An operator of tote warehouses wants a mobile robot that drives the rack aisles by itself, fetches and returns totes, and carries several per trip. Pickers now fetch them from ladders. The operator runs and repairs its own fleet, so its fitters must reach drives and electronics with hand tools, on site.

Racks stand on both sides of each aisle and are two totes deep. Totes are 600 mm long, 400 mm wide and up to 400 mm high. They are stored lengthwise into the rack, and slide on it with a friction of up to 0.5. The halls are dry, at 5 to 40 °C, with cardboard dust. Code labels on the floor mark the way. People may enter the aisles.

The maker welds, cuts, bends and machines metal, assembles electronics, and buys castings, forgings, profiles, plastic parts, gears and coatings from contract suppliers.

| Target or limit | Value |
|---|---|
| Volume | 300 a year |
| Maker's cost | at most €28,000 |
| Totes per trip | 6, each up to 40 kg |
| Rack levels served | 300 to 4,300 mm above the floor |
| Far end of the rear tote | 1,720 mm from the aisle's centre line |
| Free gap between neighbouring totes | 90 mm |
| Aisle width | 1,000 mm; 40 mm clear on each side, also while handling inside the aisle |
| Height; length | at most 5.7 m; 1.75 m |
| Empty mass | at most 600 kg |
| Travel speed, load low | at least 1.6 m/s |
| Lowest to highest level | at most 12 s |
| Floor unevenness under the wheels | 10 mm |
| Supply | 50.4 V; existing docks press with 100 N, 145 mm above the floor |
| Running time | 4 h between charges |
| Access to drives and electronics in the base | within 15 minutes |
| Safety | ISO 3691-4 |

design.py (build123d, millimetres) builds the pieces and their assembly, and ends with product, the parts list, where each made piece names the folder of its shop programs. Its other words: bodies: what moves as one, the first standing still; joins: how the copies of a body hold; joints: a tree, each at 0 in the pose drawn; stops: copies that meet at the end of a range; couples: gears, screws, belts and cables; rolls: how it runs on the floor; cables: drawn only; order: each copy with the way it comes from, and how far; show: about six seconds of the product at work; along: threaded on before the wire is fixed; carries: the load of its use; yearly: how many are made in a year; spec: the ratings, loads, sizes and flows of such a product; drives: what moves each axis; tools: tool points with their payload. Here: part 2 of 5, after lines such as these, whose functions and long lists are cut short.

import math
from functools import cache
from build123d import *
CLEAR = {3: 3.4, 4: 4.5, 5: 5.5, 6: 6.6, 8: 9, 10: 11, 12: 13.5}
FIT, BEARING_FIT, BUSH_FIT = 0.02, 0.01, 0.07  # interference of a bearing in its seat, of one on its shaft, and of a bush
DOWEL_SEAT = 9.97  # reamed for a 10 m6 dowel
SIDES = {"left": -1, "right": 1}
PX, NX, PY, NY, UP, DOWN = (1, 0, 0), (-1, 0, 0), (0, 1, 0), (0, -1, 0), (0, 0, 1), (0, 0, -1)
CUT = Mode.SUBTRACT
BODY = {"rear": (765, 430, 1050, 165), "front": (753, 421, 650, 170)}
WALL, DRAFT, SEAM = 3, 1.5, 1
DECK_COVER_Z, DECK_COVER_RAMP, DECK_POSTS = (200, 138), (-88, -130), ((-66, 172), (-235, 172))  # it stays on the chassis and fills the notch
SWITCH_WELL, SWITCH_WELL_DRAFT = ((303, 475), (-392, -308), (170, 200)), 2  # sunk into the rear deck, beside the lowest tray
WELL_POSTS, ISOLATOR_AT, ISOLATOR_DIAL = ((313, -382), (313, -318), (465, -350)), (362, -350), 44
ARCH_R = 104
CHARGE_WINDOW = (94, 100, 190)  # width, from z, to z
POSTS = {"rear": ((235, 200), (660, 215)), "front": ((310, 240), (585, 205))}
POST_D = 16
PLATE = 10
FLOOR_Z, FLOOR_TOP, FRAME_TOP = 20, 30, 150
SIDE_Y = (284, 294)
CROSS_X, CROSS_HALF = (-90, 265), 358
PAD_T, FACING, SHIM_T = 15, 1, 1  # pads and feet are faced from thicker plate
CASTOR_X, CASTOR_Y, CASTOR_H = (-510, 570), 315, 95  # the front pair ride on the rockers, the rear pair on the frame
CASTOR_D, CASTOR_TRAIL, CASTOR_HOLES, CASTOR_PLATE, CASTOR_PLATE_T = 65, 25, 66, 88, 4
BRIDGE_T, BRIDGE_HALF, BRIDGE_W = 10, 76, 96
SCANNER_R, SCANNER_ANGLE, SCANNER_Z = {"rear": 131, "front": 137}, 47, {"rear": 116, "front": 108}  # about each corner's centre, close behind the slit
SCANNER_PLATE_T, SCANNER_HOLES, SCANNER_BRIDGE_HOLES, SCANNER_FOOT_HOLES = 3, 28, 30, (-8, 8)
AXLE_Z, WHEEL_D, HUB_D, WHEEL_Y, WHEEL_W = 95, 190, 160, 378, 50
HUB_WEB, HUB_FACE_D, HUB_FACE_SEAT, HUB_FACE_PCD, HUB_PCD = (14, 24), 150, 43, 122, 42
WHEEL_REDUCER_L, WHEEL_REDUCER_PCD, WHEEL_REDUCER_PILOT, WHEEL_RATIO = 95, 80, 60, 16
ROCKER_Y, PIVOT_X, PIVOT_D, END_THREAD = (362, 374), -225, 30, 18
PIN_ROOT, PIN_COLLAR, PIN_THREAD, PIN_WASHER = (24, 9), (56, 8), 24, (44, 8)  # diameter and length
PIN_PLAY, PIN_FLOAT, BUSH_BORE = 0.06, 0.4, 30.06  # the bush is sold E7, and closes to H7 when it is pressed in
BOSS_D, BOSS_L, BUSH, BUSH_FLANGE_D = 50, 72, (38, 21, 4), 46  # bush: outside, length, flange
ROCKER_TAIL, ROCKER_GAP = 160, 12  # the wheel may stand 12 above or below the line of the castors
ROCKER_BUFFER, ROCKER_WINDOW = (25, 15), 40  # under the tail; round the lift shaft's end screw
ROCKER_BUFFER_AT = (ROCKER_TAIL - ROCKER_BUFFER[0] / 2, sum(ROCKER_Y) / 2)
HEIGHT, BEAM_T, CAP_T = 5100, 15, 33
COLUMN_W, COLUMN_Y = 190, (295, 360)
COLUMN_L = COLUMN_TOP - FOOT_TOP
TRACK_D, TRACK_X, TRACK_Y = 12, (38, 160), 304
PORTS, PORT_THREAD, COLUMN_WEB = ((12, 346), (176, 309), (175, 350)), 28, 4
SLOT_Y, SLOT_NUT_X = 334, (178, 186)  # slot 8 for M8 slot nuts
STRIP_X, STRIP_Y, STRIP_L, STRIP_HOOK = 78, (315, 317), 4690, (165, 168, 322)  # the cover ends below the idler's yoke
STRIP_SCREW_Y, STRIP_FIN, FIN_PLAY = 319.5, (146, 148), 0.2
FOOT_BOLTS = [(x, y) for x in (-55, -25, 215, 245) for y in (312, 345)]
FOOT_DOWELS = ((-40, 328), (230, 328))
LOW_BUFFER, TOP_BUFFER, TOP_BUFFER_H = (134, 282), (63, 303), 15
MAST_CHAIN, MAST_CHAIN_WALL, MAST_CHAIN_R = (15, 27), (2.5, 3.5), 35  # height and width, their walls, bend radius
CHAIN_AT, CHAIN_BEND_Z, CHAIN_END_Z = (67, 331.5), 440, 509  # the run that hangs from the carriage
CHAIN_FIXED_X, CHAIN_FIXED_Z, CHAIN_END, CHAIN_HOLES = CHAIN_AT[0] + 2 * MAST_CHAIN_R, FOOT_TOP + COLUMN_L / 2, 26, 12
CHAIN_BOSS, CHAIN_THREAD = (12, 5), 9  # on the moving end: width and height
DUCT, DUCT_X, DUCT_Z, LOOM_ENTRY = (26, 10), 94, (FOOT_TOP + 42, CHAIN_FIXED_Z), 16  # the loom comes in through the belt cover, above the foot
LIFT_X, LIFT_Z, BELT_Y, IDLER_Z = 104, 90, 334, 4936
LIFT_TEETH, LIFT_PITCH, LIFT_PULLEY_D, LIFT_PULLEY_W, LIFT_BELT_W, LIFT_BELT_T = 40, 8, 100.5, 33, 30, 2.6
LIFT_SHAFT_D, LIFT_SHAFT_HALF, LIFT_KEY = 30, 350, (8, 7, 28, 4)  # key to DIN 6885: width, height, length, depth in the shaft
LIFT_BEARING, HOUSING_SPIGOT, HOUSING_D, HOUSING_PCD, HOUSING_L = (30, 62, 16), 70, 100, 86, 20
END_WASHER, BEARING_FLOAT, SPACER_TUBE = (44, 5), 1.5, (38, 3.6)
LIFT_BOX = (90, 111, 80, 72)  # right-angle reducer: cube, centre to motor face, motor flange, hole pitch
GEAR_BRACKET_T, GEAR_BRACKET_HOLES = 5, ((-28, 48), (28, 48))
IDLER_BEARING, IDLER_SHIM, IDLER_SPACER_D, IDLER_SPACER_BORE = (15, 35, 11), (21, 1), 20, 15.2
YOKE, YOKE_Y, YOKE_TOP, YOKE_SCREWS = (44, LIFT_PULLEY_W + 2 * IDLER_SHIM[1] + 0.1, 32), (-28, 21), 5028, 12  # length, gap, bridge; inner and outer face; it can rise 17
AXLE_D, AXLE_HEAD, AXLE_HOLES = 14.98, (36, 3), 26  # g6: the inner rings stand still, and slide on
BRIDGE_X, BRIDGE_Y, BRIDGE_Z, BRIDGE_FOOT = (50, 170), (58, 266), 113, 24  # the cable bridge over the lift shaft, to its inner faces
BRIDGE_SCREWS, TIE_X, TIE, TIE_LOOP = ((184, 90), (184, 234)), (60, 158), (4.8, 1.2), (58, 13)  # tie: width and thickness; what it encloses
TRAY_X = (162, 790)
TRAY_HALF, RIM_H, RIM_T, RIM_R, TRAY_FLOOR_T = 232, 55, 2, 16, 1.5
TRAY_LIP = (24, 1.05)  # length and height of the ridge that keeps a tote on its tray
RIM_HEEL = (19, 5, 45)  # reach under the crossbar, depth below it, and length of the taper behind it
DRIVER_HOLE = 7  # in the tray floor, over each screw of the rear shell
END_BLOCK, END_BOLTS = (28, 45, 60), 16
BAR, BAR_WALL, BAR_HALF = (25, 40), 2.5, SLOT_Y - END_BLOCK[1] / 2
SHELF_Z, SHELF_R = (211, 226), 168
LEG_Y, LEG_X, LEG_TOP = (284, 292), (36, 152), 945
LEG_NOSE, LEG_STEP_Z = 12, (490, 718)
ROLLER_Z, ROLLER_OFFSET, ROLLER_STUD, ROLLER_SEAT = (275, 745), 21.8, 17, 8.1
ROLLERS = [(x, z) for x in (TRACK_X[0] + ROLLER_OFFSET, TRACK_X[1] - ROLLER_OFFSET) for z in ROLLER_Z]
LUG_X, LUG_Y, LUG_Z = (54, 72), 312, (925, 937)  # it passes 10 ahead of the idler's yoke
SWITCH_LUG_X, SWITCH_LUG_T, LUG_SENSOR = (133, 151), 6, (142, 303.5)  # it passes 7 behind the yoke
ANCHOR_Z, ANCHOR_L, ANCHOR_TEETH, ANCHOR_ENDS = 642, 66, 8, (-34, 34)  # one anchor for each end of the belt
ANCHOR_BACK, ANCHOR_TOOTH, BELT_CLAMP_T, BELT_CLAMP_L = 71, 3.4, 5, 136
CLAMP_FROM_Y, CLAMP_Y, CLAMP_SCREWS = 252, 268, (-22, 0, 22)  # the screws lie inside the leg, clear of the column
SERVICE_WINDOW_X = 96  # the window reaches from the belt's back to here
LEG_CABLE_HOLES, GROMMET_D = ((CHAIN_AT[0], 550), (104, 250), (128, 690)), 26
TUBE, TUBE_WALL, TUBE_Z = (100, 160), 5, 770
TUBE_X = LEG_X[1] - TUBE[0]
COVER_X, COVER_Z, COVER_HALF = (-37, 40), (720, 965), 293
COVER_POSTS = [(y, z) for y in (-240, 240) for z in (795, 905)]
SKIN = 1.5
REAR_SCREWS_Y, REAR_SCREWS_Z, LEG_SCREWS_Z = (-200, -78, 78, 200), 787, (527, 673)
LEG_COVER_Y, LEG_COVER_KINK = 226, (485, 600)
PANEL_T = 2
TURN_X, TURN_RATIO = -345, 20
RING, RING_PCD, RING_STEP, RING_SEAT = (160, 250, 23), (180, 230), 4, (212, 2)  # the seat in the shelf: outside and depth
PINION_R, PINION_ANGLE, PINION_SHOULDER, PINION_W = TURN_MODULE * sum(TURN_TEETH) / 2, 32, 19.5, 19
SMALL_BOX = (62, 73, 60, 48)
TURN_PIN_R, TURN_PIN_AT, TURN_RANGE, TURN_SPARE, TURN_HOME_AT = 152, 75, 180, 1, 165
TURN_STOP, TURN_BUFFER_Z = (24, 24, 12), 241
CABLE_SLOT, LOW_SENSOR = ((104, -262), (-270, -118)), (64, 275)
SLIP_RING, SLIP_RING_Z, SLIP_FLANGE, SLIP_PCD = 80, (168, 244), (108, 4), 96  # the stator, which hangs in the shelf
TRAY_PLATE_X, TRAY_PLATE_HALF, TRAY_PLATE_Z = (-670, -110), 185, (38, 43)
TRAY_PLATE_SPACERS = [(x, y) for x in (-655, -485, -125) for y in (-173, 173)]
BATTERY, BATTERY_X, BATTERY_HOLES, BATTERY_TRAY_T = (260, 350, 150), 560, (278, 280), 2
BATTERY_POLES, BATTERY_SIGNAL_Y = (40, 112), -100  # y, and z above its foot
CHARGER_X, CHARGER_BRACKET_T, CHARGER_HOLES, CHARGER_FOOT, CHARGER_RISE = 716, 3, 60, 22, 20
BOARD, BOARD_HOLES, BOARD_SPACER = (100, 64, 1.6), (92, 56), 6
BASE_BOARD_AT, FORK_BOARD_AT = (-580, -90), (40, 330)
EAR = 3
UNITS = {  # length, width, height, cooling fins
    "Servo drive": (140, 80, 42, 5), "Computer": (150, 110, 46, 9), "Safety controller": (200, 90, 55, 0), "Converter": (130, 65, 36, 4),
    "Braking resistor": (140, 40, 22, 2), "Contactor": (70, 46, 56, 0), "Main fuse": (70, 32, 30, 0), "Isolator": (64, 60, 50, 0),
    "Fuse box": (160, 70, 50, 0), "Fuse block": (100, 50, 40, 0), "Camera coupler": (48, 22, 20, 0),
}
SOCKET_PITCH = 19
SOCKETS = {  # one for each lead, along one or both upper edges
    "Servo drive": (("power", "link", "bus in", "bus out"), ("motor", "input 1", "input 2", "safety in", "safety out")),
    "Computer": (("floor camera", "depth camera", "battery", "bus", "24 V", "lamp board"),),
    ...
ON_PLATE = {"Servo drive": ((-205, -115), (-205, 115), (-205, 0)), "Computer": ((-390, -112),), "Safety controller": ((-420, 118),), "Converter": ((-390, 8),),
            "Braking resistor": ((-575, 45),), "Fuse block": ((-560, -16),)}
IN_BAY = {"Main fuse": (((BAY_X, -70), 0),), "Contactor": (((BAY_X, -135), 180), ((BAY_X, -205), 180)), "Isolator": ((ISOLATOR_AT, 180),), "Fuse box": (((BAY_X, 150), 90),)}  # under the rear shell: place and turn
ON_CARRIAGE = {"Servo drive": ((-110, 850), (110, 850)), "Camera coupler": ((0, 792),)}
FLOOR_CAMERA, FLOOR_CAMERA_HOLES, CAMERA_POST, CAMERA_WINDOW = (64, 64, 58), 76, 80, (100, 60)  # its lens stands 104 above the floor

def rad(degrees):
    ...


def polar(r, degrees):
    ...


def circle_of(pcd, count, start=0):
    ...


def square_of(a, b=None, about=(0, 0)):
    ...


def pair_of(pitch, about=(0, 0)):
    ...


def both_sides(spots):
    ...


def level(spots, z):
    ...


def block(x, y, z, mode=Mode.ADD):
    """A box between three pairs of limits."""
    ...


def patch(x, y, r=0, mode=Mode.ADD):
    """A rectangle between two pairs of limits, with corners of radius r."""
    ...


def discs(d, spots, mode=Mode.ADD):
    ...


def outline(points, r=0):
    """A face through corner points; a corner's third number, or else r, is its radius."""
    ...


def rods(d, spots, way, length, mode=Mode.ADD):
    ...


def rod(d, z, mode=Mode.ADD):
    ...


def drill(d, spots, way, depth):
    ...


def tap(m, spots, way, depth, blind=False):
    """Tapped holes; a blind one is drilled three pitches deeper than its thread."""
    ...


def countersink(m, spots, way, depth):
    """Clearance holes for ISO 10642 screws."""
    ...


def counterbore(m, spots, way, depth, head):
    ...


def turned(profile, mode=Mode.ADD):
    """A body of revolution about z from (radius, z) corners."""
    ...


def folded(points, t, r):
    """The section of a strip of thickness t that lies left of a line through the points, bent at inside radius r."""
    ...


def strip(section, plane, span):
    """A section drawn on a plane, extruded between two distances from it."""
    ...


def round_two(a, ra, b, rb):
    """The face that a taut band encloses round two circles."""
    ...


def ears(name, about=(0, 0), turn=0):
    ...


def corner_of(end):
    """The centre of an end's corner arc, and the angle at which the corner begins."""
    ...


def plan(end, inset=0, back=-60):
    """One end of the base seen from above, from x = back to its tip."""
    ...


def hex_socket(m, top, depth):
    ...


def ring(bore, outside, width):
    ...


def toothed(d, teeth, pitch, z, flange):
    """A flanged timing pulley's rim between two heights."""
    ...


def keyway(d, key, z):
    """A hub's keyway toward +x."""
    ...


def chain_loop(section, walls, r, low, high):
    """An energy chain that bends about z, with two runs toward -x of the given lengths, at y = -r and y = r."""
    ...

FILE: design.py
def make_solid_output(box, shaft):
    half = box[0] / 2
    with BuildPart() as part:
        rod(shaft + 14, (2 - half, half + PINION_SHOULDER))
        rod(shaft + 28, (-11.9, 11.9))
        rod(shaft + 2, (half + PINION_SHOULDER, half + PINION_SHOULDER + PINION_W))
        block((shaft / 2 - 0.5, shaft), (-shaft, shaft), (half + PINION_SHOULDER, half + PINION_SHOULDER + PINION_W), CUT)
    return part.part


# ================================================================ Chassis
def floor_taps():
    """The floor plate's tapped holes by thread."""
    units = [p for name, places in IN_BAY.items() for spot, turn in places for p in ears(name, spot, turn)]
    return {4: units + [(0, s * FLOOR_CAMERA_HOLES / 2) for s in SIDES.values()] + [*WELL_POSTS, *both_sides(BRIDGE_SCREWS)], 5: TRAY_PLATE_SPACERS + both_sides(DECK_POSTS[:1]),
            6: square_of(*BATTERY_HOLES, (BATTERY_X, 0)) + [(CHARGER_X + CHARGER_FOOT, s * CHARGER_HOLES / 2) for s in SIDES.values()],
            8: [(LIFT_X + x, LIFT_BOX[0] / 2 + y) for x, y in GEAR_BRACKET_HOLES] + both_sides([ROCKER_BUFFER_AT])}


def scanner_spot(which, out=0):
    """Where a scanner stands in its corner, nose toward +x, or a point so much further out."""
    (x, y), (dx, dy) = corner_of(BODY[which])[0], polar(SCANNER_R[which] + out, SCANNER_ANGLE)
    return x + dx, y + dy


def scanner_feet():
    return both_sides([(-x, y) for x, y in (scanner_spot("front", out) for out in SCANNER_FOOT_HOLES)])


def make_floor_plate():
    with BuildPart() as part:
        with BuildSketch():
            add(plan(BODY["rear"], 6, back=0))
            add(Rot(0, 0, 180) * plan(BODY["front"], 6, back=0))
            for s in SIDES.values():
                patch((-ARCH_R, ARCH_R), (s * (WHEEL_Y - 4), s * 450), 6, CUT)
            discs(128, both_sides([(x, CASTOR_Y) for x in CASTOR_X]), CUT)
            RectangleRounded(*CAMERA_WINDOW, 10, mode=CUT)
            discs(POST_D + 0.2, both_sides([*POSTS["rear"], *[(-x, y) for x, y in POSTS["front"]]]), CUT)
        extrude(amount=PLATE)
        for m, spots in floor_taps().items():
            tap(m, level(spots, PLATE), DOWN, PLATE)
        countersink(4, level(scanner_feet(), 0), UP, PLATE)
    return part.part


def make_side_plate():
    """Drawn in x and z. It is slotted over the cross plates, and carries the lift shaft and the rocker's pin, whose seat is reamed after welding."""
    front, rear, lap = CASTOR_X[0] + BRIDGE_HALF, CASTOR_X[1] - BRIDGE_HALF, (FLOOR_TOP + FRAME_TOP) / 2
    with BuildPart() as part:
        with BuildSketch():
            add(outline([(front, FLOOR_TOP), (rear, FLOOR_TOP), (rear, 84), (CROSS_X[1] + 30, FRAME_TOP), (CROSS_X[0] - 10, FRAME_TOP), (CROSS_X[0] - 35, 138), (PIVOT_X - 25, 126), (front, 84)]))
            patch((-50, 50), (39, 170), 8, CUT)
            for x in CROSS_X:
                patch((x - 0.1, x + PLATE + 0.1), (0, lap), mode=CUT)
            discs(HOUSING_SPIGOT + 0.4, [(LIFT_X, LIFT_Z)], CUT)
        extrude(amount=PLATE)
        drill(PIN_ROOT[0], [(PIVOT_X, AXLE_Z, 0)], UP, PLATE)
        tap(6, [(LIFT_X + x, LIFT_Z + z, PLATE) for x, z in circle_of(HOUSING_PCD, 4, 45)], DOWN, PLATE)
    return part.part


def make_cross_plate():
    """Drawn in y and z, with a notch for the lift motor and windows for cables."""
    with BuildPart() as part:
        with BuildSketch():
            patch((-CROSS_HALF, CROSS_HALF), (FLOOR_TOP, FRAME_TOP))
            patch((-52, 52), (44, 170), 8, CUT)
            for s in SIDES.values():
                patch((s * (SIDE_Y[0] - 0.1), s * (SIDE_Y[1] + 0.1)), ((FLOOR_TOP + FRAME_TOP) / 2, 170), mode=CUT)
                patch((s * 66, s * 255), (62, 135), 8, CUT)
        extrude(amount=PLATE)
    return part.part


def make_mast_pad(t=PAD_T):
    """Both pads are faced in one setting after welding; the outer tab stops the rocker's tail."""
    with BuildPart() as part:
        extrude(outline([(CROSS_X[0], 268, 0), (CROSS_X[1] + PLATE, 268, 0), (CROSS_X[1] + PLATE, CROSS_HALF, 0), (232, CROSS_HALF), (232, 400), (114, 400), (114, 364), (192, 364),
                         (192, 298), (0, 298), (0, CROSS_HALF), (CROSS_X[0], CROSS_HALF, 0)], 6), t)
        tap(12, level(FOOT_BOLTS, t), DOWN, t)
        drill(DOWEL_SEAT, level(FOOT_DOWELS, t), DOWN, t)
    return part.part


def make_castor_bridge():
    top = CASTOR_H + BRIDGE_T - FLOOR_TOP
    with BuildPart() as part:
        strip(folded([(BRIDGE_HALF, 0), (BRIDGE_HALF, top), (-BRIDGE_HALF, top), (-BRIDGE_HALF, 0)], BRIDGE_T, 16), Plane.XZ, (-BRIDGE_W / 2, BRIDGE_W / 2))
        tap(8, level(square_of(CASTOR_HOLES), top), DOWN, BRIDGE_T)
        tap(5, level(pair_of(SCANNER_BRIDGE_HOLES), top), DOWN, BRIDGE_T)
    return part.part


def make_castor_plate():
    with BuildPart() as part:
        extrude(Pos(0, 0, CASTOR_H) * outline(square_of(CASTOR_PLATE), 10), -CASTOR_PLATE_T)
        rod(58, (79, CASTOR_H - CASTOR_PLATE_T))
        rod(20, (72, 79))
        drill(CLEAR[8], level(square_of(CASTOR_HOLES), CASTOR_H), DOWN, CASTOR_PLATE_T)
    return part.part


def make_castor_fork():
    r = CASTOR_D / 2
    with BuildPart() as part:
        strip(round_two((-4, 62), 16.9, (CASTOR_TRAIL, r), 12), Plane.XZ, (-22, 22))
        block((-40, 70), (-18.5, 18.5), (0, 71), CUT)
        rod(56, (71, 78.9))
        rods(10, [(CASTOR_TRAIL, -25, r)], PY, 50)
        rod(20.1, (71.9, 79), CUT)
    return part.part


def make_castor_wheel():
    with BuildPart() as part:
        turned([(5.05, -18), (CASTOR_D / 2, -18, 4), (CASTOR_D / 2, 18, 4), (5.05, 18)])
    return part.part


# ================================================================ Rockers and wheels
def make_rocker_arm():
    """Drawn in x and z. It shares its pivot's load between drive wheel and front castor, so that both follow the floor.
    Its tail stops on a buffer and under the mast pad"""
    t, low, high = ROCKER_Y[1] - ROCKER_Y[0], FLOOR_TOP + ROCKER_BUFFER[1] + ROCKER_GAP, FRAME_TOP - ROCKER_GAP
    with BuildPart() as part:
        with BuildSketch():
            add(round_two((0, AXLE_Z), 54, (PIVOT_X, AXLE_Z), 38))
            add(round_two((PIVOT_X, AXLE_Z), 37, (CASTOR_X[0] - CASTOR_PLATE / 2 + 18, CASTOR_H + PLATE / 2), 22))
            add(outline([(0, AXLE_Z - 50), (100, AXLE_Z - 50), (125, low), (ROCKER_TAIL, low), (ROCKER_TAIL, high), (130, high), (110, AXLE_Z + 30), (0, AXLE_Z + 50)]))
            discs(WHEEL_REDUCER_PILOT + 0.4, [(0, AXLE_Z)], CUT)
            discs(BOSS_D + 0.4, [(PIVOT_X, AXLE_Z)], CUT)
            discs(ROCKER_WINDOW, [(LIFT_X, LIFT_Z)], CUT)
        extrude(amount=t)
        drill(CLEAR[6], [(x, AXLE_Z + z, 0) for x, z in circle_of(WHEEL_REDUCER_PCD, 6, 30)], UP, t)
    return part.part


def boss_profile(stock=0):
    r, bore, lead = BOSS_D / 2, BUSH[0] / 2, 0.5 + stock
    return [(bore - stock, lead), (bore + 0.5, 0), (r - 1, 0), (r, 1), (r, BOSS_L - 1), (r - 1, BOSS_L), (bore + 0.5, BOSS_L), (bore - stock, BOSS_L - lead)]


def make_rocker_boss():
    """Both bush seats are bored in one pass, in the welded rocker."""
    with BuildPart() as part:
        turned(boss_profile())
    return part.part


def make_bush():
    outside, length, flange = BUSH
    with BuildPart() as part:
        turned([(BUSH_BORE / 2, -flange), (BUSH_FLANGE_D / 2, -flange), (BUSH_FLANGE_D / 2, 0), ((outside + BUSH_FIT) / 2, 0), ((outside + BUSH_FIT) / 2, length), (BUSH_BORE / 2, length)])
    return part.part


PIN_L = PIN_COLLAR[1] + BOSS_L + 2 * BUSH[2] + PIN_FLOAT


def pin_profile():
    root, collar, run, (_, deep), (_, thick) = (PIN_ROOT[0] - FIT) / 2, PIN_COLLAR[0] / 2, (PIVOT_D - PIN_PLAY) / 2, PIN_ROOT, PIN_COLLAR
    return [(0, -deep), (root - 0.5, -deep), (root, 0.5 - deep), (root, 0), (collar, 0), (collar, thick - 0.5), (collar - 0.5, thick), (run, thick), (run, PIN_L - 1), (run - 1, PIN_L), (0, PIN_L)]


def make_pivot_pin():
    """A screw from inside draws its collar onto the side plate at z = 0. The collar holds it square, and sets the rocker's end float"""
    with BuildPart() as part:
        turned(pin_profile())
        tap(8, [(0, 0, PIN_L)], DOWN, END_THREAD, blind=True)
        tap(12, [(0, 0, -PIN_ROOT[1])], UP, PIN_THREAD, blind=True)
    return part.part


def make_pin_washer():
    return ring(CLEAR[12], *PIN_WASHER)


def make_castor_seat():
    """About the front castor's swivel; welded to the rocker arm's inner face"""
    half, arm = CASTOR_PLATE / 2, ROCKER_Y[0] - CASTOR_Y
    with BuildPart() as part:
        extrude(outline([(-half, -half), (half, -half), (half, arm, 0), (-half, arm, 0)], 10), PLATE)
        tap(8, level(square_of(CASTOR_HOLES), PLATE), DOWN, PLATE)
    return part.part


HUB_PROFILE = [(14, HUB_WEB[0] + 0.5), (14.5, HUB_WEB[0]), (62, HUB_WEB[0]), (66, 0), (HUB_D / 2 - 1, 0), (HUB_D / 2, 1), (HUB_D / 2, WHEEL_W - 1), (HUB_D / 2 - 1, WHEEL_W),
               (HUB_FACE_D / 2 + 0.2, WHEEL_W), (HUB_FACE_D / 2 + 0.2, HUB_FACE_SEAT), (50, HUB_FACE_SEAT), (46, HUB_WEB[1]), (14, HUB_WEB[1])]


def make_wheel_hub():
    with BuildPart() as part:
        turned(HUB_PROFILE)
        drill(CLEAR[6], level(circle_of(HUB_PCD, 6), HUB_WEB[1]), DOWN, HUB_WEB[1] - HUB_WEB[0])
        tap(5, level(circle_of(HUB_FACE_PCD, 4, 45), HUB_FACE_SEAT), DOWN, 11, blind=True)
    return part.part


def make_tyre():
    bore = HUB_D + 0.1
    with BuildPart() as part:
        turned([(bore / 2, 0), (WHEEL_D / 2, 0, 6), (WHEEL_D / 2, WHEEL_W, 6), (bore / 2, WHEEL_W)])
    return part.part


FACE_PROFILE = [(0, 0), (HUB_FACE_D / 2, 0), (HUB_FACE_D / 2, 6), (HUB_FACE_D / 2 - 1, 7), (71, 7), (69, 9), (52, 9), (37, 10.5), (35, 10.5), (35, 12), (34, 13), (12, 13), (11, 14), (0, 14)]


def make_hub_face():
    with BuildPart() as part:
        turned(FACE_PROFILE)
        counterbore(5, level(circle_of(HUB_FACE_PCD, 4, 45), 9), DOWN, 9, 5.5)
    return part.part


# ================================================================ Lift drive
LIFT_KEYS_Y = (-BELT_Y, 0, BELT_Y)


def lift_shaft_profile(stock=0):
    """With a lead-in for the bearings at each end."""
    r, half = LIFT_SHAFT_D / 2, LIFT_SHAFT_HALF
    return [(0, -half), (r - 1, -half), (r + stock, 1 + stock - half), (r + stock, half - 1 - stock), (r - 1, half), (0, half)]


def make_lift_shaft():
    """Along z, with a keyway toward +x for each pulley and for the reducer."""
    width, _, length, depth = LIFT_KEY
    with BuildPart() as part:
        turned(lift_shaft_profile())
        with BuildSketch(Plane.YZ.offset(LIFT_SHAFT_D / 2 - depth)):
            with Locations(*[(0, z) for z in LIFT_KEYS_Y]):
                SlotOverall(length, width, rotation=90)
        extrude(amount=depth, mode=CUT)
        for s in (-1, 1):
            tap(8, [(0, 0, s * LIFT_SHAFT_HALF)], (0, 0, -s), END_THREAD, blind=True)
    return part.part


# Both outer rings slide in their seats and stand clear of the shoulders; the reducer's own bearings locate the shaft.
HOUSING_BORE, HOUSING_FLOOR = LIFT_BEARING[1] + FIT, HOUSING_L - LIFT_BEARING[2] - BEARING_FLOAT
HOUSING_PROFILE = [(27, 0), (HOUSING_SPIGOT / 2 - 0.5, 0), (HOUSING_SPIGOT / 2, 0.5), (HOUSING_SPIGOT / 2, PLATE), (HOUSING_D / 2, PLATE), (HOUSING_D / 2, HOUSING_L - 0.5), (HOUSING_D / 2 - 0.5, HOUSING_L),
                   (HOUSING_BORE / 2 + 0.5, HOUSING_L), (HOUSING_BORE / 2, HOUSING_L - 0.5), (HOUSING_BORE / 2, HOUSING_FLOOR), (27, HOUSING_FLOOR)]


def make_bearing_housing():
    with BuildPart() as part:
        turned(HOUSING_PROFILE)
        drill(CLEAR[6], level(circle_of(HOUSING_PCD, 4, 45), HOUSING_L), DOWN, HOUSING_L - PLATE)
    return part.part


SLEEVE_PROFILE = [(15.1, 0), (19, 0), (19, BELT_Y - LIFT_PULLEY_W / 2 - SIDE_Y[0] - HOUSING_L), (15.1, BELT_Y - LIFT_PULLEY_W / 2 - SIDE_Y[0] - HOUSING_L)]


def make_shaft_sleeve():
    with BuildPart() as part:
        turned(SLEEVE_PROFILE)
    return part.part


SPACER_Y = (LIFT_BOX[0] / 2 + 2, SIDE_Y[0] + HOUSING_L - LIFT_BEARING[2])


def make_shaft_spacer():
    """Backs a bearing's inner ring against the reducer's hub, so that the end screw's force passes no ball."""
    d, wall = SPACER_TUBE
    return ring(d - 2 * wall, d, SPACER_Y[1] - SPACER_Y[0])


def make_lift_pulley():
    half = LIFT_PULLEY_W / 2
    with BuildPart() as part:
        toothed(LIFT_PULLEY_D, LIFT_TEETH, LIFT_PITCH, (-half, half), 3)
        rod(LIFT_SHAFT_D, (-half, half), CUT)
        keyway(LIFT_SHAFT_D, LIFT_KEY, (-half, half))
    return part.part


def make_end_washer():
    return ring(CLEAR[8], *END_WASHER)


def make_reducer_bracket():
    """Stands on the floor plate against the lift reducer's face."""
    cube, _, _, pitch = LIFT_BOX
    centre = LIFT_Z - FLOOR_TOP
    with BuildPart() as part:
        strip(folded([(0, centre + cube / 2 + 2), (0, 0), (66, 0)], GEAR_BRACKET_T, 5), Plane.YZ, (-cube / 2 - 2, cube / 2 + 2))
        drill(52, [(0, 0, centre)], PY, GEAR_BRACKET_T)
        drill(CLEAR[6], [(x, 0, z) for x, z in square_of(pitch, about=(0, centre))[2:]], PY, GEAR_BRACKET_T)
        drill(CLEAR[8], level(GEAR_BRACKET_HOLES, 0), UP, GEAR_BRACKET_T)
    return part.part


BRIDGE_MIDDLE = sum(BRIDGE_Y) / 2


def make_cable_bridge():
    """Covers the lift shaft, about its middle in y. The harness lies on it, tied between its inner edge and two slots."""
    (front, rear), top, half = BRIDGE_X, BRIDGE_Z - FLOOR_TOP, BRIDGE_Y[1] - BRIDGE_MIDDLE
    with BuildPart() as part:
        strip(folded([(front, 0), (front, top), (rear, top), (rear, 0), (rear + BRIDGE_FOOT, 0)], SKIN, SKIN), Plane.XZ, (-half, half))
        with Locations(*level(both_sides([(x, half - TIE_LOOP[0] - TIE[1] / 2) for x in TIE_X]), top + SKIN / 2)):
            Box(TIE[0] + 2, 3, SKIN, mode=CUT)
        drill(CLEAR[4], [(x, y - BRIDGE_MIDDLE, 0) for x, y in BRIDGE_SCREWS], UP, SKIN)
    return part.part


def make_cable_tie():
    """About the middle of its lower run, which lies under the bridge at z = 0."""
    (width, t), (span, height) = TIE, TIE_LOOP
    loop = lambda grow: [(-span / 2 - grow, -grow, grow), (span / 2 + grow, -grow, grow), (span / 2 + grow, height + grow, 3 + grow), (-span / 2 - grow, height + grow, 3 + grow)]
    with BuildPart() as part:
        extrude(Plane.YZ * outline(loop(t)), width / 2, both=True)
        extrude(Plane.YZ * outline(loop(0)), width / 2, both=True, mode=CUT)
        block((-4, 4), (-4, 4), (height, height + 6))
    return part.part


# ================================================================ Electrics in the base
def make_electronics_plate():
    t = TRAY_PLATE_Z[1] - TRAY_PLATE_Z[0]
    with BuildPart() as part:
        with BuildSketch():
            patch(TRAY_PLATE_X, (-TRAY_PLATE_HALF, TRAY_PLATE_HALF), 8)
            discs(CLEAR[5], TRAY_PLATE_SPACERS, CUT)
        extrude(amount=t)
        tap(4, level([p for name, spots in ON_PLATE.items() for spot in spots for p in ears(name, spot)], t), DOWN, t)
        tap(3, level(square_of(*BOARD_HOLES, BASE_BOARD_AT), t), DOWN, t)
        tap(5, level(both_sides(DECK_POSTS[1:]), t), DOWN, t)
    return part.part

def make_unit(name):
    """A boxed unit on two ears, with its cooling fins and keyed sockets along its upper edges."""
    length, width, height, fins = UNITS[name]
    with BuildPart() as part:
        extrude(outline(square_of(length + 24, width), 3), EAR)
        extrude(outline(square_of(length, width), 2), height)
        for k in range(fins):
            y = (width - 2 - 16 * len(SOCKETS[name])) * (k + 0.5) / fins + 17 - width / 2
            block((-length / 2, length / 2), (y - 1.8, y + 1.8), (height - 8, height), CUT)
        for x, y in sockets(name).values():
            block((x - 7, x + 7), (y - 5, y + 5), (height - 5, height), CUT)
        drill(CLEAR[4], level(ears(name), 0), UP, EAR)
        if name == "Isolator":  # its dial stands in the switch well, with an eye in the grip for a padlock
            dial, top = SWITCH_WELL[2][0] + WALL - FLOOR_TOP, SWITCH_WELL[2][1] - FLOOR_TOP
            rod(26, (height, dial - 6))
            rod(ISOLATOR_DIAL, (dial - 6, dial + 3))
            extrude(Pos(0, 0, dial) * outline(square_of(ISOLATOR_DIAL - 4, 10), 3), top - dial - 1)
            drill(8, [(11, -5, top - 10)], PY, 10)
    return part.part


def sockets(name):
    length, width = UNITS[name][:2]
    return {use: (length / 2 - 13 - SOCKET_PITCH * k, edge * (width / 2 - 9)) for edge, row in zip((-1, 1), SOCKETS[name]) for k, use in enumerate(row)}


def make_io_board():
    with BuildPart() as part:
        with BuildSketch():
            RectangleRounded(*BOARD[:2], 2)
            discs(3.2, square_of(*BOARD_HOLES), CUT)
        extrude(amount=BOARD[2])
    return part.part


def make_battery():
    length, width, height = BATTERY
    with BuildPart() as part:
        extrude(outline(square_of(length + 36, width), 5), EAR)
        extrude(outline(square_of(length, width), 8), height)
        for s in SIDES.values():
            rods(16, [(-length / 2, s * BATTERY_POLES[0], BATTERY_POLES[1])], NX, 10)
            block((-50, 50), (s * 110, s * 135), (height - 20, height), CUT)
        rods(12, [(-length / 2, BATTERY_SIGNAL_Y, BATTERY_POLES[1])], NX, 10)
        drill(CLEAR[6], level(square_of(*BATTERY_HOLES), 0), UP, EAR)
    return part.part


def make_battery_tray():
    half = BATTERY[1] / 2 + 5
    with BuildPart() as part:
        strip(folded([(-half, 30), (-half, 0), (half, 0), (half, 30)], BATTERY_TRAY_T, 2), Plane.YZ, (-BATTERY[0] / 2 - 20, BATTERY[0] / 2 + 20))
        drill(CLEAR[6], level(square_of(*BATTERY_HOLES), 0), UP, BATTERY_TRAY_T)
    return part.part


def make_charger_bracket():
    width, z0, z1 = CHARGE_WINDOW
    with BuildPart() as part:
        strip(folded([(0, z1 - FLOOR_TOP), (0, 0), (34, 0)], CHARGER_BRACKET_T, 3), Plane.XZ, (-width / 2, width / 2))
        drill(CLEAR[6], [(CHARGER_FOOT, s * CHARGER_HOLES / 2, 0) for s in SIDES.values()], UP, CHARGER_BRACKET_T)
        drill(CLEAR[5], [(0, s * CHARGER_HOLES / 2, (z0 + z1) / 2 + CHARGER_RISE - FLOOR_TOP) for s in SIDES.values()], PX, CHARGER_BRACKET_T)
        drill(26, [(0, 0, (z0 + z1) / 2 - 20 - FLOOR_TOP)], PX, CHARGER_BRACKET_T)
    return part.part


def make_charging_block():
    """Its face, with two sprung copper pads and a pilot contact below them, lies recessed in the rear window."""
    width, z0, z1 = CHARGE_WINDOW
    with BuildPart() as part:
        extrude(outline(square_of(width + 6, z1 - z0 + 2), 4), 30)
        for x, y in pair_of(42):
            extrude(Pos(x, y, 30) * outline(square_of(30, 64), 3), 1)
        rods(8, [(0, -38, 30)], UP, 0.5)
        drill(5, level(pair_of(CHARGER_HOLES, (0, CHARGER_RISE)), 0), UP, 12)
    return part.part


def make_floor_camera():
    length, width, height = FLOOR_CAMERA
    with BuildPart() as part:
        extrude(outline(square_of(length, FLOOR_CAMERA_HOLES + 12), 4), EAR)
        extrude(outline(square_of(length, width), 6), height)
        turned([(0, -6), (9, -6), (9, -3), (20, -3), (20, -5), (23, -5), (23, 0), (0, 0)])
        drill(CLEAR[4], [(0, s * FLOOR_CAMERA_HOLES / 2, 0) for s in SIDES.values()], UP, EAR)
    return part.part


def scanner_holes(about=(0, 0), turn=0):
    return [(about[0] + x, about[1] + y) for x, y in circle_of(SCANNER_HOLES, 2, turn + 90)]


def make_scanner_plate():
    """Stands on a rear castor bridge and holds a scanner over the lamps; turned over for the other side."""
    x, y = scanner_spot("rear")
    at = (x - CASTOR_X[1], y - CASTOR_Y)
    holes = scanner_holes(at, SCANNER_ANGLE)
    with BuildPart() as part:
        with BuildSketch():
            for hole in holes:
                add(round_two((0, 0), 26, hole, 8))
            add(outline([(0, 0), *holes]))
            add(round_two(holes[0], 7, holes[1], 7))
            discs(CLEAR[5], pair_of(SCANNER_BRIDGE_HOLES), CUT)
            discs(CLEAR[3], holes, CUT)
        extrude(amount=SCANNER_PLATE_T)
    return part.part


def make_scanner_bracket():
    """Stands on the floor plate in a front corner, open toward the lamps at +x."""
    t, top = SCANNER_PLATE_T, SCANNER_Z["front"] - FLOOR_TOP
    with BuildPart() as part:
        strip(folded([(12, top), (-22, top), (-22, 0), (16, 0)], t, t), Plane.XZ, (-21, 21))
        drill(CLEAR[3], level(scanner_holes(), top), DOWN, t)
        drill(7, level(scanner_holes(), 0), UP, t)
        tap(4, [(x, 0, 0) for x in SCANNER_FOOT_HOLES], UP, t)
    return part.part


def make_scanner():
    with BuildPart() as part:
        extrude(outline(square_of(44), 10), 9)
        turned([(0, 9), (20, 9), (19, 28, 3), (0, 28)])
        drill(3, level(scanner_holes(), 0), UP, 7)
    return part.part


# ================================================================ Mast
def column_envelope(grow=0):
    """The column seen from above, as it stands on the right; the cut front corner lets the fork swing by."""
    (y0, y1), x0, x1 = (COLUMN_Y[0] - grow, COLUMN_Y[1] + grow), -grow, COLUMN_W + grow
    return outline([(x0, 322, 8), (24, y0, 8), (x1, y0, 8), (x1, y1, 8), (x0, y1, 20)])


def column_section():
    """A channel for belt and rollers between two boxes, with rail grooves, screw ports, two grooves for the belt cover and a T-slot."""
    (y0, y1), (front, rear) = COLUMN_Y, TRACK_X
    with BuildSketch() as section:
        add(column_envelope())
        add(outline([(front + 2, y0 - 1, 0), (rear - 2, y0 - 1, 0), (rear - 2, STRIP_Y[0] - 1.5, 0), (rear + 2, STRIP_Y[0] - 1.5, 0), (rear + 2, y1 - COLUMN_WEB), (front + 2, y1 - COLUMN_WEB)], 2), mode=CUT)
        for x, way in zip(STRIP_FIN, (-1, 1)):
            patch((x + way * FIN_PLAY, x + way * (FIN_PLAY + 2)), (y1 - COLUMN_WEB - 3.5, y1 - 2), 0.5)
        discs(TRACK_D, [(x, TRACK_Y) for x in TRACK_X], CUT)
        discs(8.5, PORTS, CUT)
        add(outline([(4, 324), (24, 302), (30, 314), (36, 316), (36, 356), (24, 356), (20, 340), (12, 336), (4, 336)], 2), mode=CUT)
        patch((166, 173), (326, 342), 2, CUT)
        patch((rear, STRIP_HOOK[1] + 0.4), (STRIP_Y[0] - 0.3, STRIP_Y[1] + 0.3), mode=CUT)
        patch((STRIP_HOOK[0], STRIP_HOOK[1] + 0.4), (STRIP_Y[0], STRIP_HOOK[2] + 0.4), mode=CUT)
        patch((SLOT_NUT_X[0] - 1.5, SLOT_NUT_X[1]), (SLOT_Y - 8.3, SLOT_Y + 8.3), 1, CUT)
        patch((SLOT_NUT_X[0], COLUMN_W + 1), (SLOT_Y - 4.2, SLOT_Y + 4.2), mode=CUT)
        discs(2.4, [(x, y1 + 0.4) for x in (41, 146, 166)], CUT)
    return section.face()


def open_column_section():
    """As extruded: each rail is laid into an open groove, and the two beads beside it are then rolled down over it."""
    rolled, mouth = column_section(), TRACK_D + 0.3
    with BuildSketch() as section:
        add(rolled)
        for x, way in zip(TRACK_X, (1, -1)):
            add(round_two((x, TRACK_Y), mouth / 2, (x + 4 * way, TRACK_Y), mouth / 2), mode=CUT)
        bead = (rolled.area - section.sketch.area) / 8
        for x, way in zip(TRACK_X, (1, -1)):
            for s in (-1, 1):
                patch((x + way, x + way * (2 + bead)), (TRACK_Y + s * mouth / 2, TRACK_Y + s * (mouth / 2 + 2)))
    return section.face()


def chain_screws(z):
    return [z + s * CHAIN_HOLES / 2 for s in (-1, 1)]


def make_column(rolled=True):
    section = column_section() if rolled else open_column_section()
    with BuildPart() as part:
        extrude(section, COLUMN_L, dir=UP)
        tap(10, level(PORTS, 0), UP, PORT_THREAD)
        tap(10, level(PORTS, COLUMN_L), DOWN, PORT_THREAD)
        countersink(4, [(CHAIN_FIXED_X, COLUMN_Y[1], z) for z in chain_screws(COLUMN_L / 2)], NY, COLUMN_WEB)
        tap(5, [(COLUMN_W, STRIP_SCREW_Y, COLUMN_L / 2)], NX, COLUMN_W - STRIP_HOOK[1])
    return part.part


def strip_section():
    """Hooked in at its rear edge. Its fin runs in the column's web, holds it square, and parts the belt's rear run from the energy chain."""
    (y0, y1), (x0, x1, top), (near, far), web = STRIP_Y, STRIP_HOOK, STRIP_FIN, COLUMN_Y[1] - COLUMN_WEB - 0.5
    return outline([(STRIP_X, y0), (x1, y0), (x1, top), (x0, top), (x0, y1), (far, y1), (far, web), (near, web), (near, y1), (STRIP_X, y1)])


def make_belt_cover():
    """It has the loom's hole at both ends, as it is turned over for the left column"""
    with BuildPart() as part:
        extrude(strip_section(), STRIP_L)
        drill(GROMMET_D, [(DUCT_X, STRIP_Y[0], z) for z in (LOOM_ENTRY, STRIP_L - LOOM_ENTRY)], PY, STRIP_Y[1] - STRIP_Y[0])
    return part.part


def make_round_rail():
    with BuildPart() as part:
        rod(TRACK_D, (0, COLUMN_L))
    return part.part


def make_mast_foot(t=PAD_T):
    """Faced on both sides"""
    with BuildPart() as part:
        with BuildSketch():
            patch((-72, 262), (268, 372), 8)
            patch((47, 161), (317, 357), 5, CUT)
            discs(CLEAR[12], FOOT_BOLTS, CUT)
        extrude(amount=t)
        drill(CLEAR[10], level(PORTS, 0), UP, t)
        drill(10.05, level(FOOT_DOWELS, 0), UP, t)
        tap(8, level([LOW_BUFFER], 0), UP, t)
    return part.part


def make_mast_shim():
    """A laminated shim, peeled where needed until its column stands plumb; drawn as one sheet"""
    with BuildPart() as part:
        with BuildSketch():
            add(outline([(-72, 268), (262, 268), (262, CROSS_HALF), (192, CROSS_HALF), (192, 298), (0, 298), (0, CROSS_HALF), (-72, CROSS_HALF)], 6))
            discs(CLEAR[12], FOOT_BOLTS, CUT)
            discs(CLEAR[10], FOOT_DOWELS, CUT)
        extrude(amount=SHIM_T)
    return part.part


def yoke_screws():
    return pair_of(2 * YOKE_SCREWS, (LIFT_X, BELT_Y))


def make_column_cap():
    with BuildPart() as part:
        extrude(column_envelope(1), CAP_T)
        drill(CLEAR[10], level(PORTS, 0), UP, CAP_T)
        drill(CLEAR[8], level(yoke_screws(), 0), UP, CAP_T)
        tap(5, level([TOP_BUFFER], 0), UP, CAP_T)
    return part.part


def make_top_beam():
    y = COLUMN_Y[1] + 1
    with BuildPart() as part:
        extrude(outline([(-1, -y, 20), (COLUMN_W + 1, -y, 8), (COLUMN_W + 1, y, 8), (-1, y, 20)]), BEAM_T)
        counterbore(10, level(both_sides(PORTS), BEAM_T), DOWN, BEAM_T, 10)
        counterbore(8, level(both_sides(yoke_screws()), BEAM_T), DOWN, BEAM_T, 8)
    return part.part


def make_idler_yoke():
    """About the idler's axle, with its thick cheek toward the carriage at -y. The two screws in its bridge tension the belt"""
    length, gap, bridge = YOKE
    top = YOKE_TOP - IDLER_Z
    with BuildPart() as part:
        with BuildSketch(Plane.YZ):
            patch(YOKE_Y, (-20, top))
            patch((-gap / 2, gap / 2), (-40, top - bridge), 6.5, CUT)
        extrude(amount=length / 2, both=True)
        drill(IDLER_BEARING[0], [(0, YOKE_Y[0], 0)], PY, YOKE_Y[1] - YOKE_Y[0])
        tap(4, [(x, YOKE_Y[0], z) for x, z in pair_of(AXLE_HOLES)], PY, -YOKE_Y[0])
        tap(8, level(pair_of(2 * YOKE_SCREWS), top), DOWN, bridge)
    return part.part


def make_lift_idler():
    _, seat, width = IDLER_BEARING
    with BuildPart() as part:
        toothed(LIFT_PULLEY_D, LIFT_TEETH, LIFT_PITCH, (0, LIFT_PULLEY_W), 3)
        rod(30, (0, LIFT_PULLEY_W), CUT)
        for z in (0, LIFT_PULLEY_W - width):
            rod(seat - FIT, (z, z + width), CUT)
    return part.part


def axle_profile(stock=0):
    (head, thick), r, length = AXLE_HEAD, AXLE_D / 2 + stock, YOKE_Y[1] - YOKE_Y[0]
    return [(0, -thick), (head / 2 - 0.5, -thick), (head / 2, 0.5 - thick), (head / 2, 0), (r, 0), (r, length - 0.5 - stock), (AXLE_D / 2 - 0.5, length), (0, length)]


def make_idler_axle():
    """Its head is screwed to the yoke's thick cheek at z = 0, so that it can neither turn nor creep out."""
    with BuildPart() as part:
        turned(axle_profile())
        drill(CLEAR[4], level(pair_of(AXLE_HOLES), 0), DOWN, AXLE_HEAD[1])
    return part.part


IDLER_SPACER_L = LIFT_PULLEY_W - 2 * IDLER_BEARING[2]
IDLER_SPACER_PROFILE = square_of((IDLER_SPACER_D - IDLER_SPACER_BORE) / 2, IDLER_SPACER_L, ((IDLER_SPACER_D + IDLER_SPACER_BORE) / 4, IDLER_SPACER_L / 2))


def make_idler_spacer():
    """Stands between the inner rings. With a shim outside each, the stack fills the yoke and holds the pulley 1 off both cheeks."""
    with BuildPart() as part:
        turned(IDLER_SPACER_PROFILE)
    return part.part


CHAIN_GAP = CHAIN_AT[1] - MAST_CHAIN[1] / 2 - CHAIN_BOSS[1] - LEG_Y[1]
CHAIN_FOOT = COLUMN_Y[1] - COLUMN_WEB - CHAIN_AT[1]


def chain_taps(side):
    return [(CHAIN_BEND_Z - z, MAST_CHAIN_R, -side * CHAIN_FOOT) for z in chain_screws(CHAIN_FIXED_Z)]


def make_chain_bracket():
    """Stands on the leg at z = 0, and carries the energy chain's moving end"""
    with BuildPart() as part:
        extrude(outline(square_of(CHAIN_END, MAST_CHAIN[0]), 2), CHAIN_GAP)
        drill(CLEAR[4], level(pair_of(CHAIN_HOLES), 0), UP, CHAIN_GAP)
    return part.part


def make_mast_chain(side):
    """About its bend, with the foot of its fixed end toward its column's web."""
    fixed = CHAIN_FIXED_Z - CHAIN_BEND_Z
    with BuildPart() as part:
        chain_loop(MAST_CHAIN, MAST_CHAIN_WALL, MAST_CHAIN_R, CHAIN_END_Z - CHAIN_END / 2 - CHAIN_BEND_Z, fixed + CHAIN_END / 2)
        block((-fixed - CHAIN_END / 2, CHAIN_END / 2 - fixed), (MAST_CHAIN_R - 6, MAST_CHAIN_R + 6), (-side * MAST_CHAIN[1] / 2, -side * CHAIN_FOOT))
        drill(4, chain_taps(side), (0, 0, side), CHAIN_THREAD)
    return part.part


def make_mast_chain_end():
    """The last link, about its middle, with two threads in a boss on its side toward +z."""
    (height, width), (floor, side) = MAST_CHAIN, MAST_CHAIN_WALL
    with BuildPart() as part:
        Box(CHAIN_END, height, width)
        Box(CHAIN_END, height - 2 * floor, width - 2 * side, mode=CUT)
        block((-CHAIN_END / 2, CHAIN_END / 2), (-CHAIN_BOSS[0] / 2, CHAIN_BOSS[0] / 2), (width / 2, width / 2 + CHAIN_BOSS[1]))
        drill(4, level(pair_of(CHAIN_HOLES), width / 2 + CHAIN_BOSS[1]), DOWN, CHAIN_THREAD)
    return part.part


def make_cable_duct():
    """Its back lies on the column's web at y = 0"""
    width, depth = DUCT
    with BuildPart() as part:
        with BuildSketch():
            patch((-width / 2, width / 2), (0, depth))
            patch((1.5 - width / 2, width / 2 - 1.5), (1, depth - 1), mode=CUT)
        extrude(amount=DUCT_Z[1] - DUCT_Z[0])
    return part.part


def make_grommet():
    """Its flange lies on the leg or the belt cover at z = 0."""
    r, t = GROMMET_D / 2, LEG_Y[1] - LEG_Y[0]
    with BuildPart() as part:
        turned([(r - 1.2, -t), (r - 0.2, -t), (r + 0.3, 1 - t), (r + 0.3, 0), (r + 2.5, 0), (r + 2.5, 1.5), (r - 1.2, 1.5, 1)])
    return part.part


# ================================================================ Crossbars and trays
def make_crossbar():
    """Rectangular tube along y."""
    with BuildPart() as part:
        with BuildSketch(Plane.XZ):
            RectangleRounded(*BAR, BAR_WALL + 1.5)
            RectangleRounded(BAR[0] - 2 * BAR_WALL, BAR[1] - 2 * BAR_WALL, 1.5, mode=CUT)
        extrude(amount=BAR_HALF, both=True)
        drill(3.5, [(0, 0, -BAR[1] / 2)], UP, BAR_WALL)  # vent for welding
    return part.part


def make_end_block():
    """Its back lies on the column at z = 0."""
    thick, width, height = END_BLOCK
    with BuildPart() as part:
        extrude(outline(square_of(width, height), 4), thick)
        countersink(8, [(0, s * END_BOLTS, thick) for s in (-1, 1)], DOWN, thick)
    return part.part


def make_slot_nut():
    with BuildPart() as part:
        block((-7.3, 7.3), (-28, 28), (SLOT_NUT_X[0] - SLOT_NUT_X[1], 0))
        block((-3.9, 3.9), (-28, 28), (0, 2.5))
        drill(8, [(0, s * END_BOLTS, -10) for s in (-1, 1)], UP, 15)
    return part.part


def make_tray_rim():
    """One strip round three sides, its underside at z = 0. Each tapered nose forks round the crossbar, and is welded to its top, back and bottom."""
    (nose, back), half, bar, (reach, depth, taper) = TRAY_X, TRAY_HALF, COLUMN_W + BAR[0], RIM_HEEL
    low = -BAR[1] / 2 - depth
    with BuildPart() as part:
        strip(folded([(nose, -half), (back, -half), (back, half), (nose, half)], RIM_T, RIM_R), Plane.XY, (low, RIM_H))
        with BuildSketch(Plane.XZ):
            patch((nose - 1, bar), (-BAR[1] / 2, BAR[1] / 2), BAR_WALL + 1.5)
            patch((nose - 1, bar - reach), (low - 1, BAR[1] / 2))
            add(outline([(bar, low - 1), (back + 1, low - 1), (back + 1, 0), (bar + taper, 0, 40), (bar, low)]))
            add(outline([(nose - 1, 29), (nose + 36, 44), (nose + 84, RIM_H), (nose + 84, RIM_H + 1), (nose - 1, RIM_H + 1)]))
        extrude(amount=half, both=True, mode=CUT)
    return part.part


def make_tray_floor():
    """A tote drops behind the ridge at the nose, whose 5 degree flank lets the fingers pull it out. Whether it holds the tote in a stop is to be tested."""
    (nose, back), half, (length, height) = TRAY_X, TRAY_HALF - RIM_T, TRAY_LIP
    with BuildPart() as part:
        strip(folded([(nose, 0), (nose + length / 2, height), (nose + length, 0), (back - RIM_T, 0)], TRAY_FLOOR_T, TRAY_FLOOR_T), Plane.XZ, (-half, half))
        extrude(outline([(0, -half, 0), (back - RIM_T, -half), (back - RIM_T, half), (0, half, 0)], RIM_R), 10, both=True, mode=Mode.INTERSECT)
        drill(DRIVER_HOLE, level(both_sides(POSTS["rear"]), 0), UP, TRAY_FLOOR_T)
    return part.part


# ================================================================ Carriage
def about_turn(r, degrees):
    x, y = polar(r, degrees)
    return TURN_X + x, y


PINION_SPOT = about_turn(PINION_R, PINION_ANGLE)


def make_shelf(seated=True):
    """Reaches from the legs to the slewing ring, whose seat and spigot are milled after welding. The fork's cables lie in its slot, and pass under the seat"""
    t = SHELF_Z[1] - SHELF_Z[0]
    with BuildPart() as part:
        with BuildSketch():
            add(outline([(LEG_X[1], -LEG_Y[1], 0), (LEG_X[1], LEG_Y[1], 0), (0, LEG_Y[1]), (TURN_X - 55, SHELF_R - 12, 0), (TURN_X - 55, 12 - SHELF_R, 0), (0, -LEG_Y[1])], 80))
            discs(2 * SHELF_R, [(TURN_X, 0)])
            discs(SLIP_RING + 1, [(TURN_X, 0)], CUT)
            add(round_two(CABLE_SLOT[0], 14, CABLE_SLOT[1], 14), mode=CUT)
            discs(SMALL_BOX[0] / 2, [PINION_SPOT], CUT)
            patch((-60, 90), (-60, 170), 30, CUT)
        extrude(amount=t)
        countersink(6, [(TURN_X + x, y, 0) for x, y in circle_of(RING_PCD[0], 6)], UP, t)
        countersink(5, level(square_of(SMALL_BOX[3], about=PINION_SPOT), t), DOWN, t)
        tap(4, level(slip_ring_holes((TURN_X, 0)), t), DOWN, t)
        if seated:
            with BuildSketch(Plane.XY.offset(t)):
                discs(RING_SEAT[0], [(TURN_X, 0)])
                discs(RING[0] - 0.06, [(TURN_X, 0)], CUT)
            extrude(amount=-RING_SEAT[1], mode=CUT)
        drill(CLEAR[8], level([about_turn(TURN_PIN_R, TURN_HOME_AT), LOW_SENSOR], 0), UP, t)
    return part.part


def make_turn_stop():
    """Welded upright on the shelf; its buffer meets the fork's pin head on"""
    width, height, t = TURN_STOP
    with BuildPart() as part:
        extrude(outline([(-width / 2, 0, 0), (width / 2, 0, 0), (width / 2, height), (-width / 2, height)], 3), t)
        tap(5, [(0, TURN_BUFFER_Z - SHELF_Z[1], 0)], UP, t)
    return part.part


def make_carriage_leg():
    """Drawn in x and z. It is narrow where the fork swings by. Its window lays both ends of the lift belt open, and passes their anchors."""
    (front, back), (low, high), t = LEG_X, LEG_STEP_Z, LEG_Y[1] - LEG_Y[0]
    sill, lintel = (ANCHOR_Z + s * (BELT_CLAMP_L / 2 + 0.2) for s in (-1, 1))
    with BuildPart() as part:
        with BuildSketch():
            add(outline([(front, SHELF_Z[1]), (back, SHELF_Z[1]), (back, LEG_TOP), (COVER_X[1] + 2, LEG_TOP), (COVER_X[1] + 2, high), (LEG_NOSE, high), (LEG_NOSE, low), (front, low - 10)]))
            discs(GROMMET_D, LEG_CABLE_HOLES, CUT)
            add(outline([(CLAMP_X, sill, 0), (SERVICE_WINDOW_X, sill), (SERVICE_WINDOW_X, lintel), (CLAMP_X, lintel, 0)], 8), mode=CUT)
        extrude(amount=t)
        drill(ROLLER_SEAT, level(ROLLERS, 0), UP, t)
        drill(CLEAR[4], [(CHAIN_AT[0], z, 0) for z in chain_screws(CHAIN_END_Z)], UP, t)
        for x, way in ((LEG_NOSE, PX), (back, NX)):
            tap(4, [(x, z, t / 2) for z in LEG_SCREWS_Z], way, 9, blind=True)
    return part.part


def carriage_ears():
    return [p for name, spots in ON_CARRIAGE.items() for spot in spots for p in ears(name, spot)]


def make_carriage_bridge():
    """Rectangular tube along y, about its middle"""
    (depth, height), middle = TUBE, TUBE_Z + TUBE[1] / 2
    with BuildPart() as part:
        with BuildSketch(Plane.XZ):
            RectangleRounded(depth, height, 2 * TUBE_WALL)
            RectangleRounded(depth - 2 * TUBE_WALL, height - 2 * TUBE_WALL, TUBE_WALL, mode=CUT)
        extrude(amount=LEG_Y[0], both=True)
        tap(5, [(depth / 2, y, REAR_SCREWS_Z - middle) for y in REAR_SCREWS_Y], NX, TUBE_WALL)
        tap(4, [(-depth / 2, y, z - middle) for y, z in carriage_ears()], PX, TUBE_WALL)
        drill(CLEAR[5], [(-depth / 2, y, z - middle) for y, z in COVER_POSTS], PX, TUBE_WALL)
        drill(11, [(depth / 2, y, z - middle) for y, z in COVER_POSTS], NX, TUBE_WALL)
    return part.part


def lug_outline(x):
    return outline([(x[0], LEG_Y[1], 0), (x[1], LEG_Y[1], 0), (x[1], LUG_Y), (x[0], LUG_Y)], 3)


def make_stop_lug():
    with BuildPart() as part:
        extrude(lug_outline(LUG_X), LUG_Z[1] - LUG_Z[0])
    return part.part


def make_switch_lug():
    """Holds the top switch"""
    with BuildPart() as part:
        extrude(lug_outline(SWITCH_LUG_X), SWITCH_LUG_T)
        drill(CLEAR[8], level([LUG_SENSOR], 0), UP, SWITCH_LUG_T)
    return part.part


def make_track_roller():
    """Grooved for the 12 mm rail. Its M8 stud points to -z, through the leg: a key in its end turns it against the rail, and a nut locks it.
    The eccentric is drawn centred"""
    middle, groove = TRACK_Y - LEG_Y[1], TRACK_D / 2 + 0.02
    with BuildPart() as part:
        turned([(0, -ROLLER_STUD), (4, -ROLLER_STUD), (4, 0), (9, 0), (9, middle - 8), (17.5, middle - 8), (17.5, middle + 8), (0, middle + 8)])
        with Locations((0, 0, middle)):
            Torus(ROLLER_OFFSET, groove, mode=CUT)
        hex_socket(6, 5 - ROLLER_STUD, 5)
    return part.part


BELT_RUN_X = LIFT_X - LIFT_PULLEY_D / 2  # the inner face of the lift belt's front run
CLAMP_X, CLAMP_TO_Y = BELT_RUN_X - LIFT_BELT_T - BELT_CLAMP_T, BELT_Y + LIFT_BELT_W / 2 + 1


def make_belt_anchor():
    """About its middle height. It goes in through the leg's window, and its toothed face holds eight teeth of one end of the lift belt against the clamp"""
    inner, heel, top, belt = BELT_RUN_X, CLAMP_X + BELT_CLAMP_T, CLAMP_TO_Y, BELT_Y - LIFT_BELT_W / 2 - 1
    with BuildPart() as part:
        extrude(outline([(heel, CLAMP_FROM_Y), (ANCHOR_BACK, CLAMP_FROM_Y), (ANCHOR_BACK, top), (inner, top), (inner, belt), (heel, belt)]), ANCHOR_L / 2, both=True)
        with BuildSketch(Plane.YZ.offset(inner)):
            with Locations(*[(top, LIFT_PITCH * (k - (ANCHOR_TEETH - 1) / 2)) for k in range(ANCHOR_TEETH)]):
                SlotOverall(2 * (top - belt), 5.4)
        extrude(amount=ANCHOR_TOOTH, mode=CUT)
        tap(6, [(heel, CLAMP_Y, z) for z in CLAMP_SCREWS], PX, ANCHOR_BACK - heel)
    return part.part


def clamp_screws():
    return [(CLAMP_Y, end + z) for end in ANCHOR_ENDS for z in CLAMP_SCREWS]


def make_belt_clamp():
    """Drawn in y and z. It is welded into the front of the leg's window, and the belt's back lies on it"""
    with BuildPart() as part:
        with BuildSketch():
            patch((CLAMP_FROM_Y, CLAMP_TO_Y), (-BELT_CLAMP_L / 2, BELT_CLAMP_L / 2), 3)
            discs(CLEAR[6], clamp_screws(), CUT)
        extrude(amount=BELT_CLAMP_T)
    return part.part


def leg_cover(side):
    """A folded cover over the inner face of a leg, which slopes back to the leg below."""
    (low, kink), (front, back), y = LEG_COVER_KINK, (LEG_NOSE - SKIN, LEG_X[1] + SKIN), LEG_COVER_Y
    top, r = TUBE_Z - 1, SKIN
    with BuildPart() as part:
        strip(folded([(front, LEG_Y[1]), (front, y), (back, y), (back, LEG_Y[1])], SKIN, r), Plane.XY, (kink + 4, top))
        strip(folded([(y, kink + 10), (y, kink), (LEG_Y[0] - 2.5, low + 3)], SKIN, r), Plane.YZ, (front + 2 * SKIN + 1.5, back - 2 * SKIN - 1.5))
        for x in (front, back - SKIN):
            strip(outline([(y + 2 * SKIN + 1, kink + 4), (y + 2 * SKIN + 1, kink - 6), (LEG_Y[0], low), (LEG_Y[1], low), (LEG_Y[1], kink + 4)]), Plane.YZ, (x, x + SKIN))
        block((0, TUBE_X + 1), (0, 400), (LEG_STEP_Z[1], top), CUT)
        drill(CLEAR[4], [(0, sum(LEG_Y) / 2, z) for z in LEG_SCREWS_Z], PX, 200)
        if side < 0:
            mirror(about=Plane.XZ, mode=Mode.REPLACE)
    return part.part


def make_left_leg_cover():
    return leg_cover(-1)


def make_right_leg_cover():
    return leg_cover(1)


def make_rear_plate():
    """Closes the back and the top of the carriage."""
    x = LEG_X[1] + SKIN
    with BuildPart() as part:
        strip(folded([(x, TUBE_Z), (x, COVER_Z[1]), (COVER_X[1] + 1, COVER_Z[1])], SKIN, 6), Plane.XZ, (-LEG_Y[1], LEG_Y[1]))
        drill(CLEAR[5], [(x, y, REAR_SCREWS_Z) for y in REAR_SCREWS_Y], NX, SKIN)
    return part.part


COVER_DEPTH, COVER_MIDDLE = COVER_X[1] - COVER_X[0], sum(COVER_Z) / 2


def cover_form(inset, past=0):
    """The carriage cover with its front face up and its rim at z = 0; past lengthens it below the rim."""
    lean, slope = math.tan(rad(2.5)), inset * math.tan(rad(20))
    rings = [(-past, inset - past * lean), (COVER_DEPTH - 22 - slope, inset + (COVER_DEPTH - 22 - slope) * lean), (COVER_DEPTH - inset, 28 + slope)]
    with BuildPart() as part:
        loft([Pos(0, 0, z) * outline(square_of(2 * (COVER_HALF - d), COVER_Z[1] - COVER_Z[0] - 2 * d), 36 - d) for z, d in rings], ruled=True)
        fillet([e for e in part.edges().filter_by(Plane.XY) if e.center().Z > 1], 12 - inset)
    return part.part


def make_carriage_cover():
    outer, inner = cover_form(0), cover_form(WALL, 5)
    with BuildPart() as part:
        add(outer)
        add(inner, mode=CUT)
    return part.part


def make_cover_post():
    length = TUBE_X - PANEL_T - COVER_X[0] - WALL
    with BuildPart() as part:
        rod(POST_D, (0, length))
        tap(5, [(0, 0, 0)], UP, 14, blind=True)
    return part.part

def make_drive_panel():
    """Drawn in y and z"""
    with BuildPart() as part:
        with BuildSketch():
            patch((-LEG_Y[0] + 2, LEG_Y[0] - 2), (COVER_Z[0] + 4, COVER_Z[1] - 5), 6)
            discs(CLEAR[5], COVER_POSTS, CUT)
            discs(CLEAR[4], carriage_ears(), CUT)
            for s in SIDES.values():
                patch((s * 228, s * 300), (700, 768), 6, CUT)
        extrude(amount=PANEL_T)
    return part.part
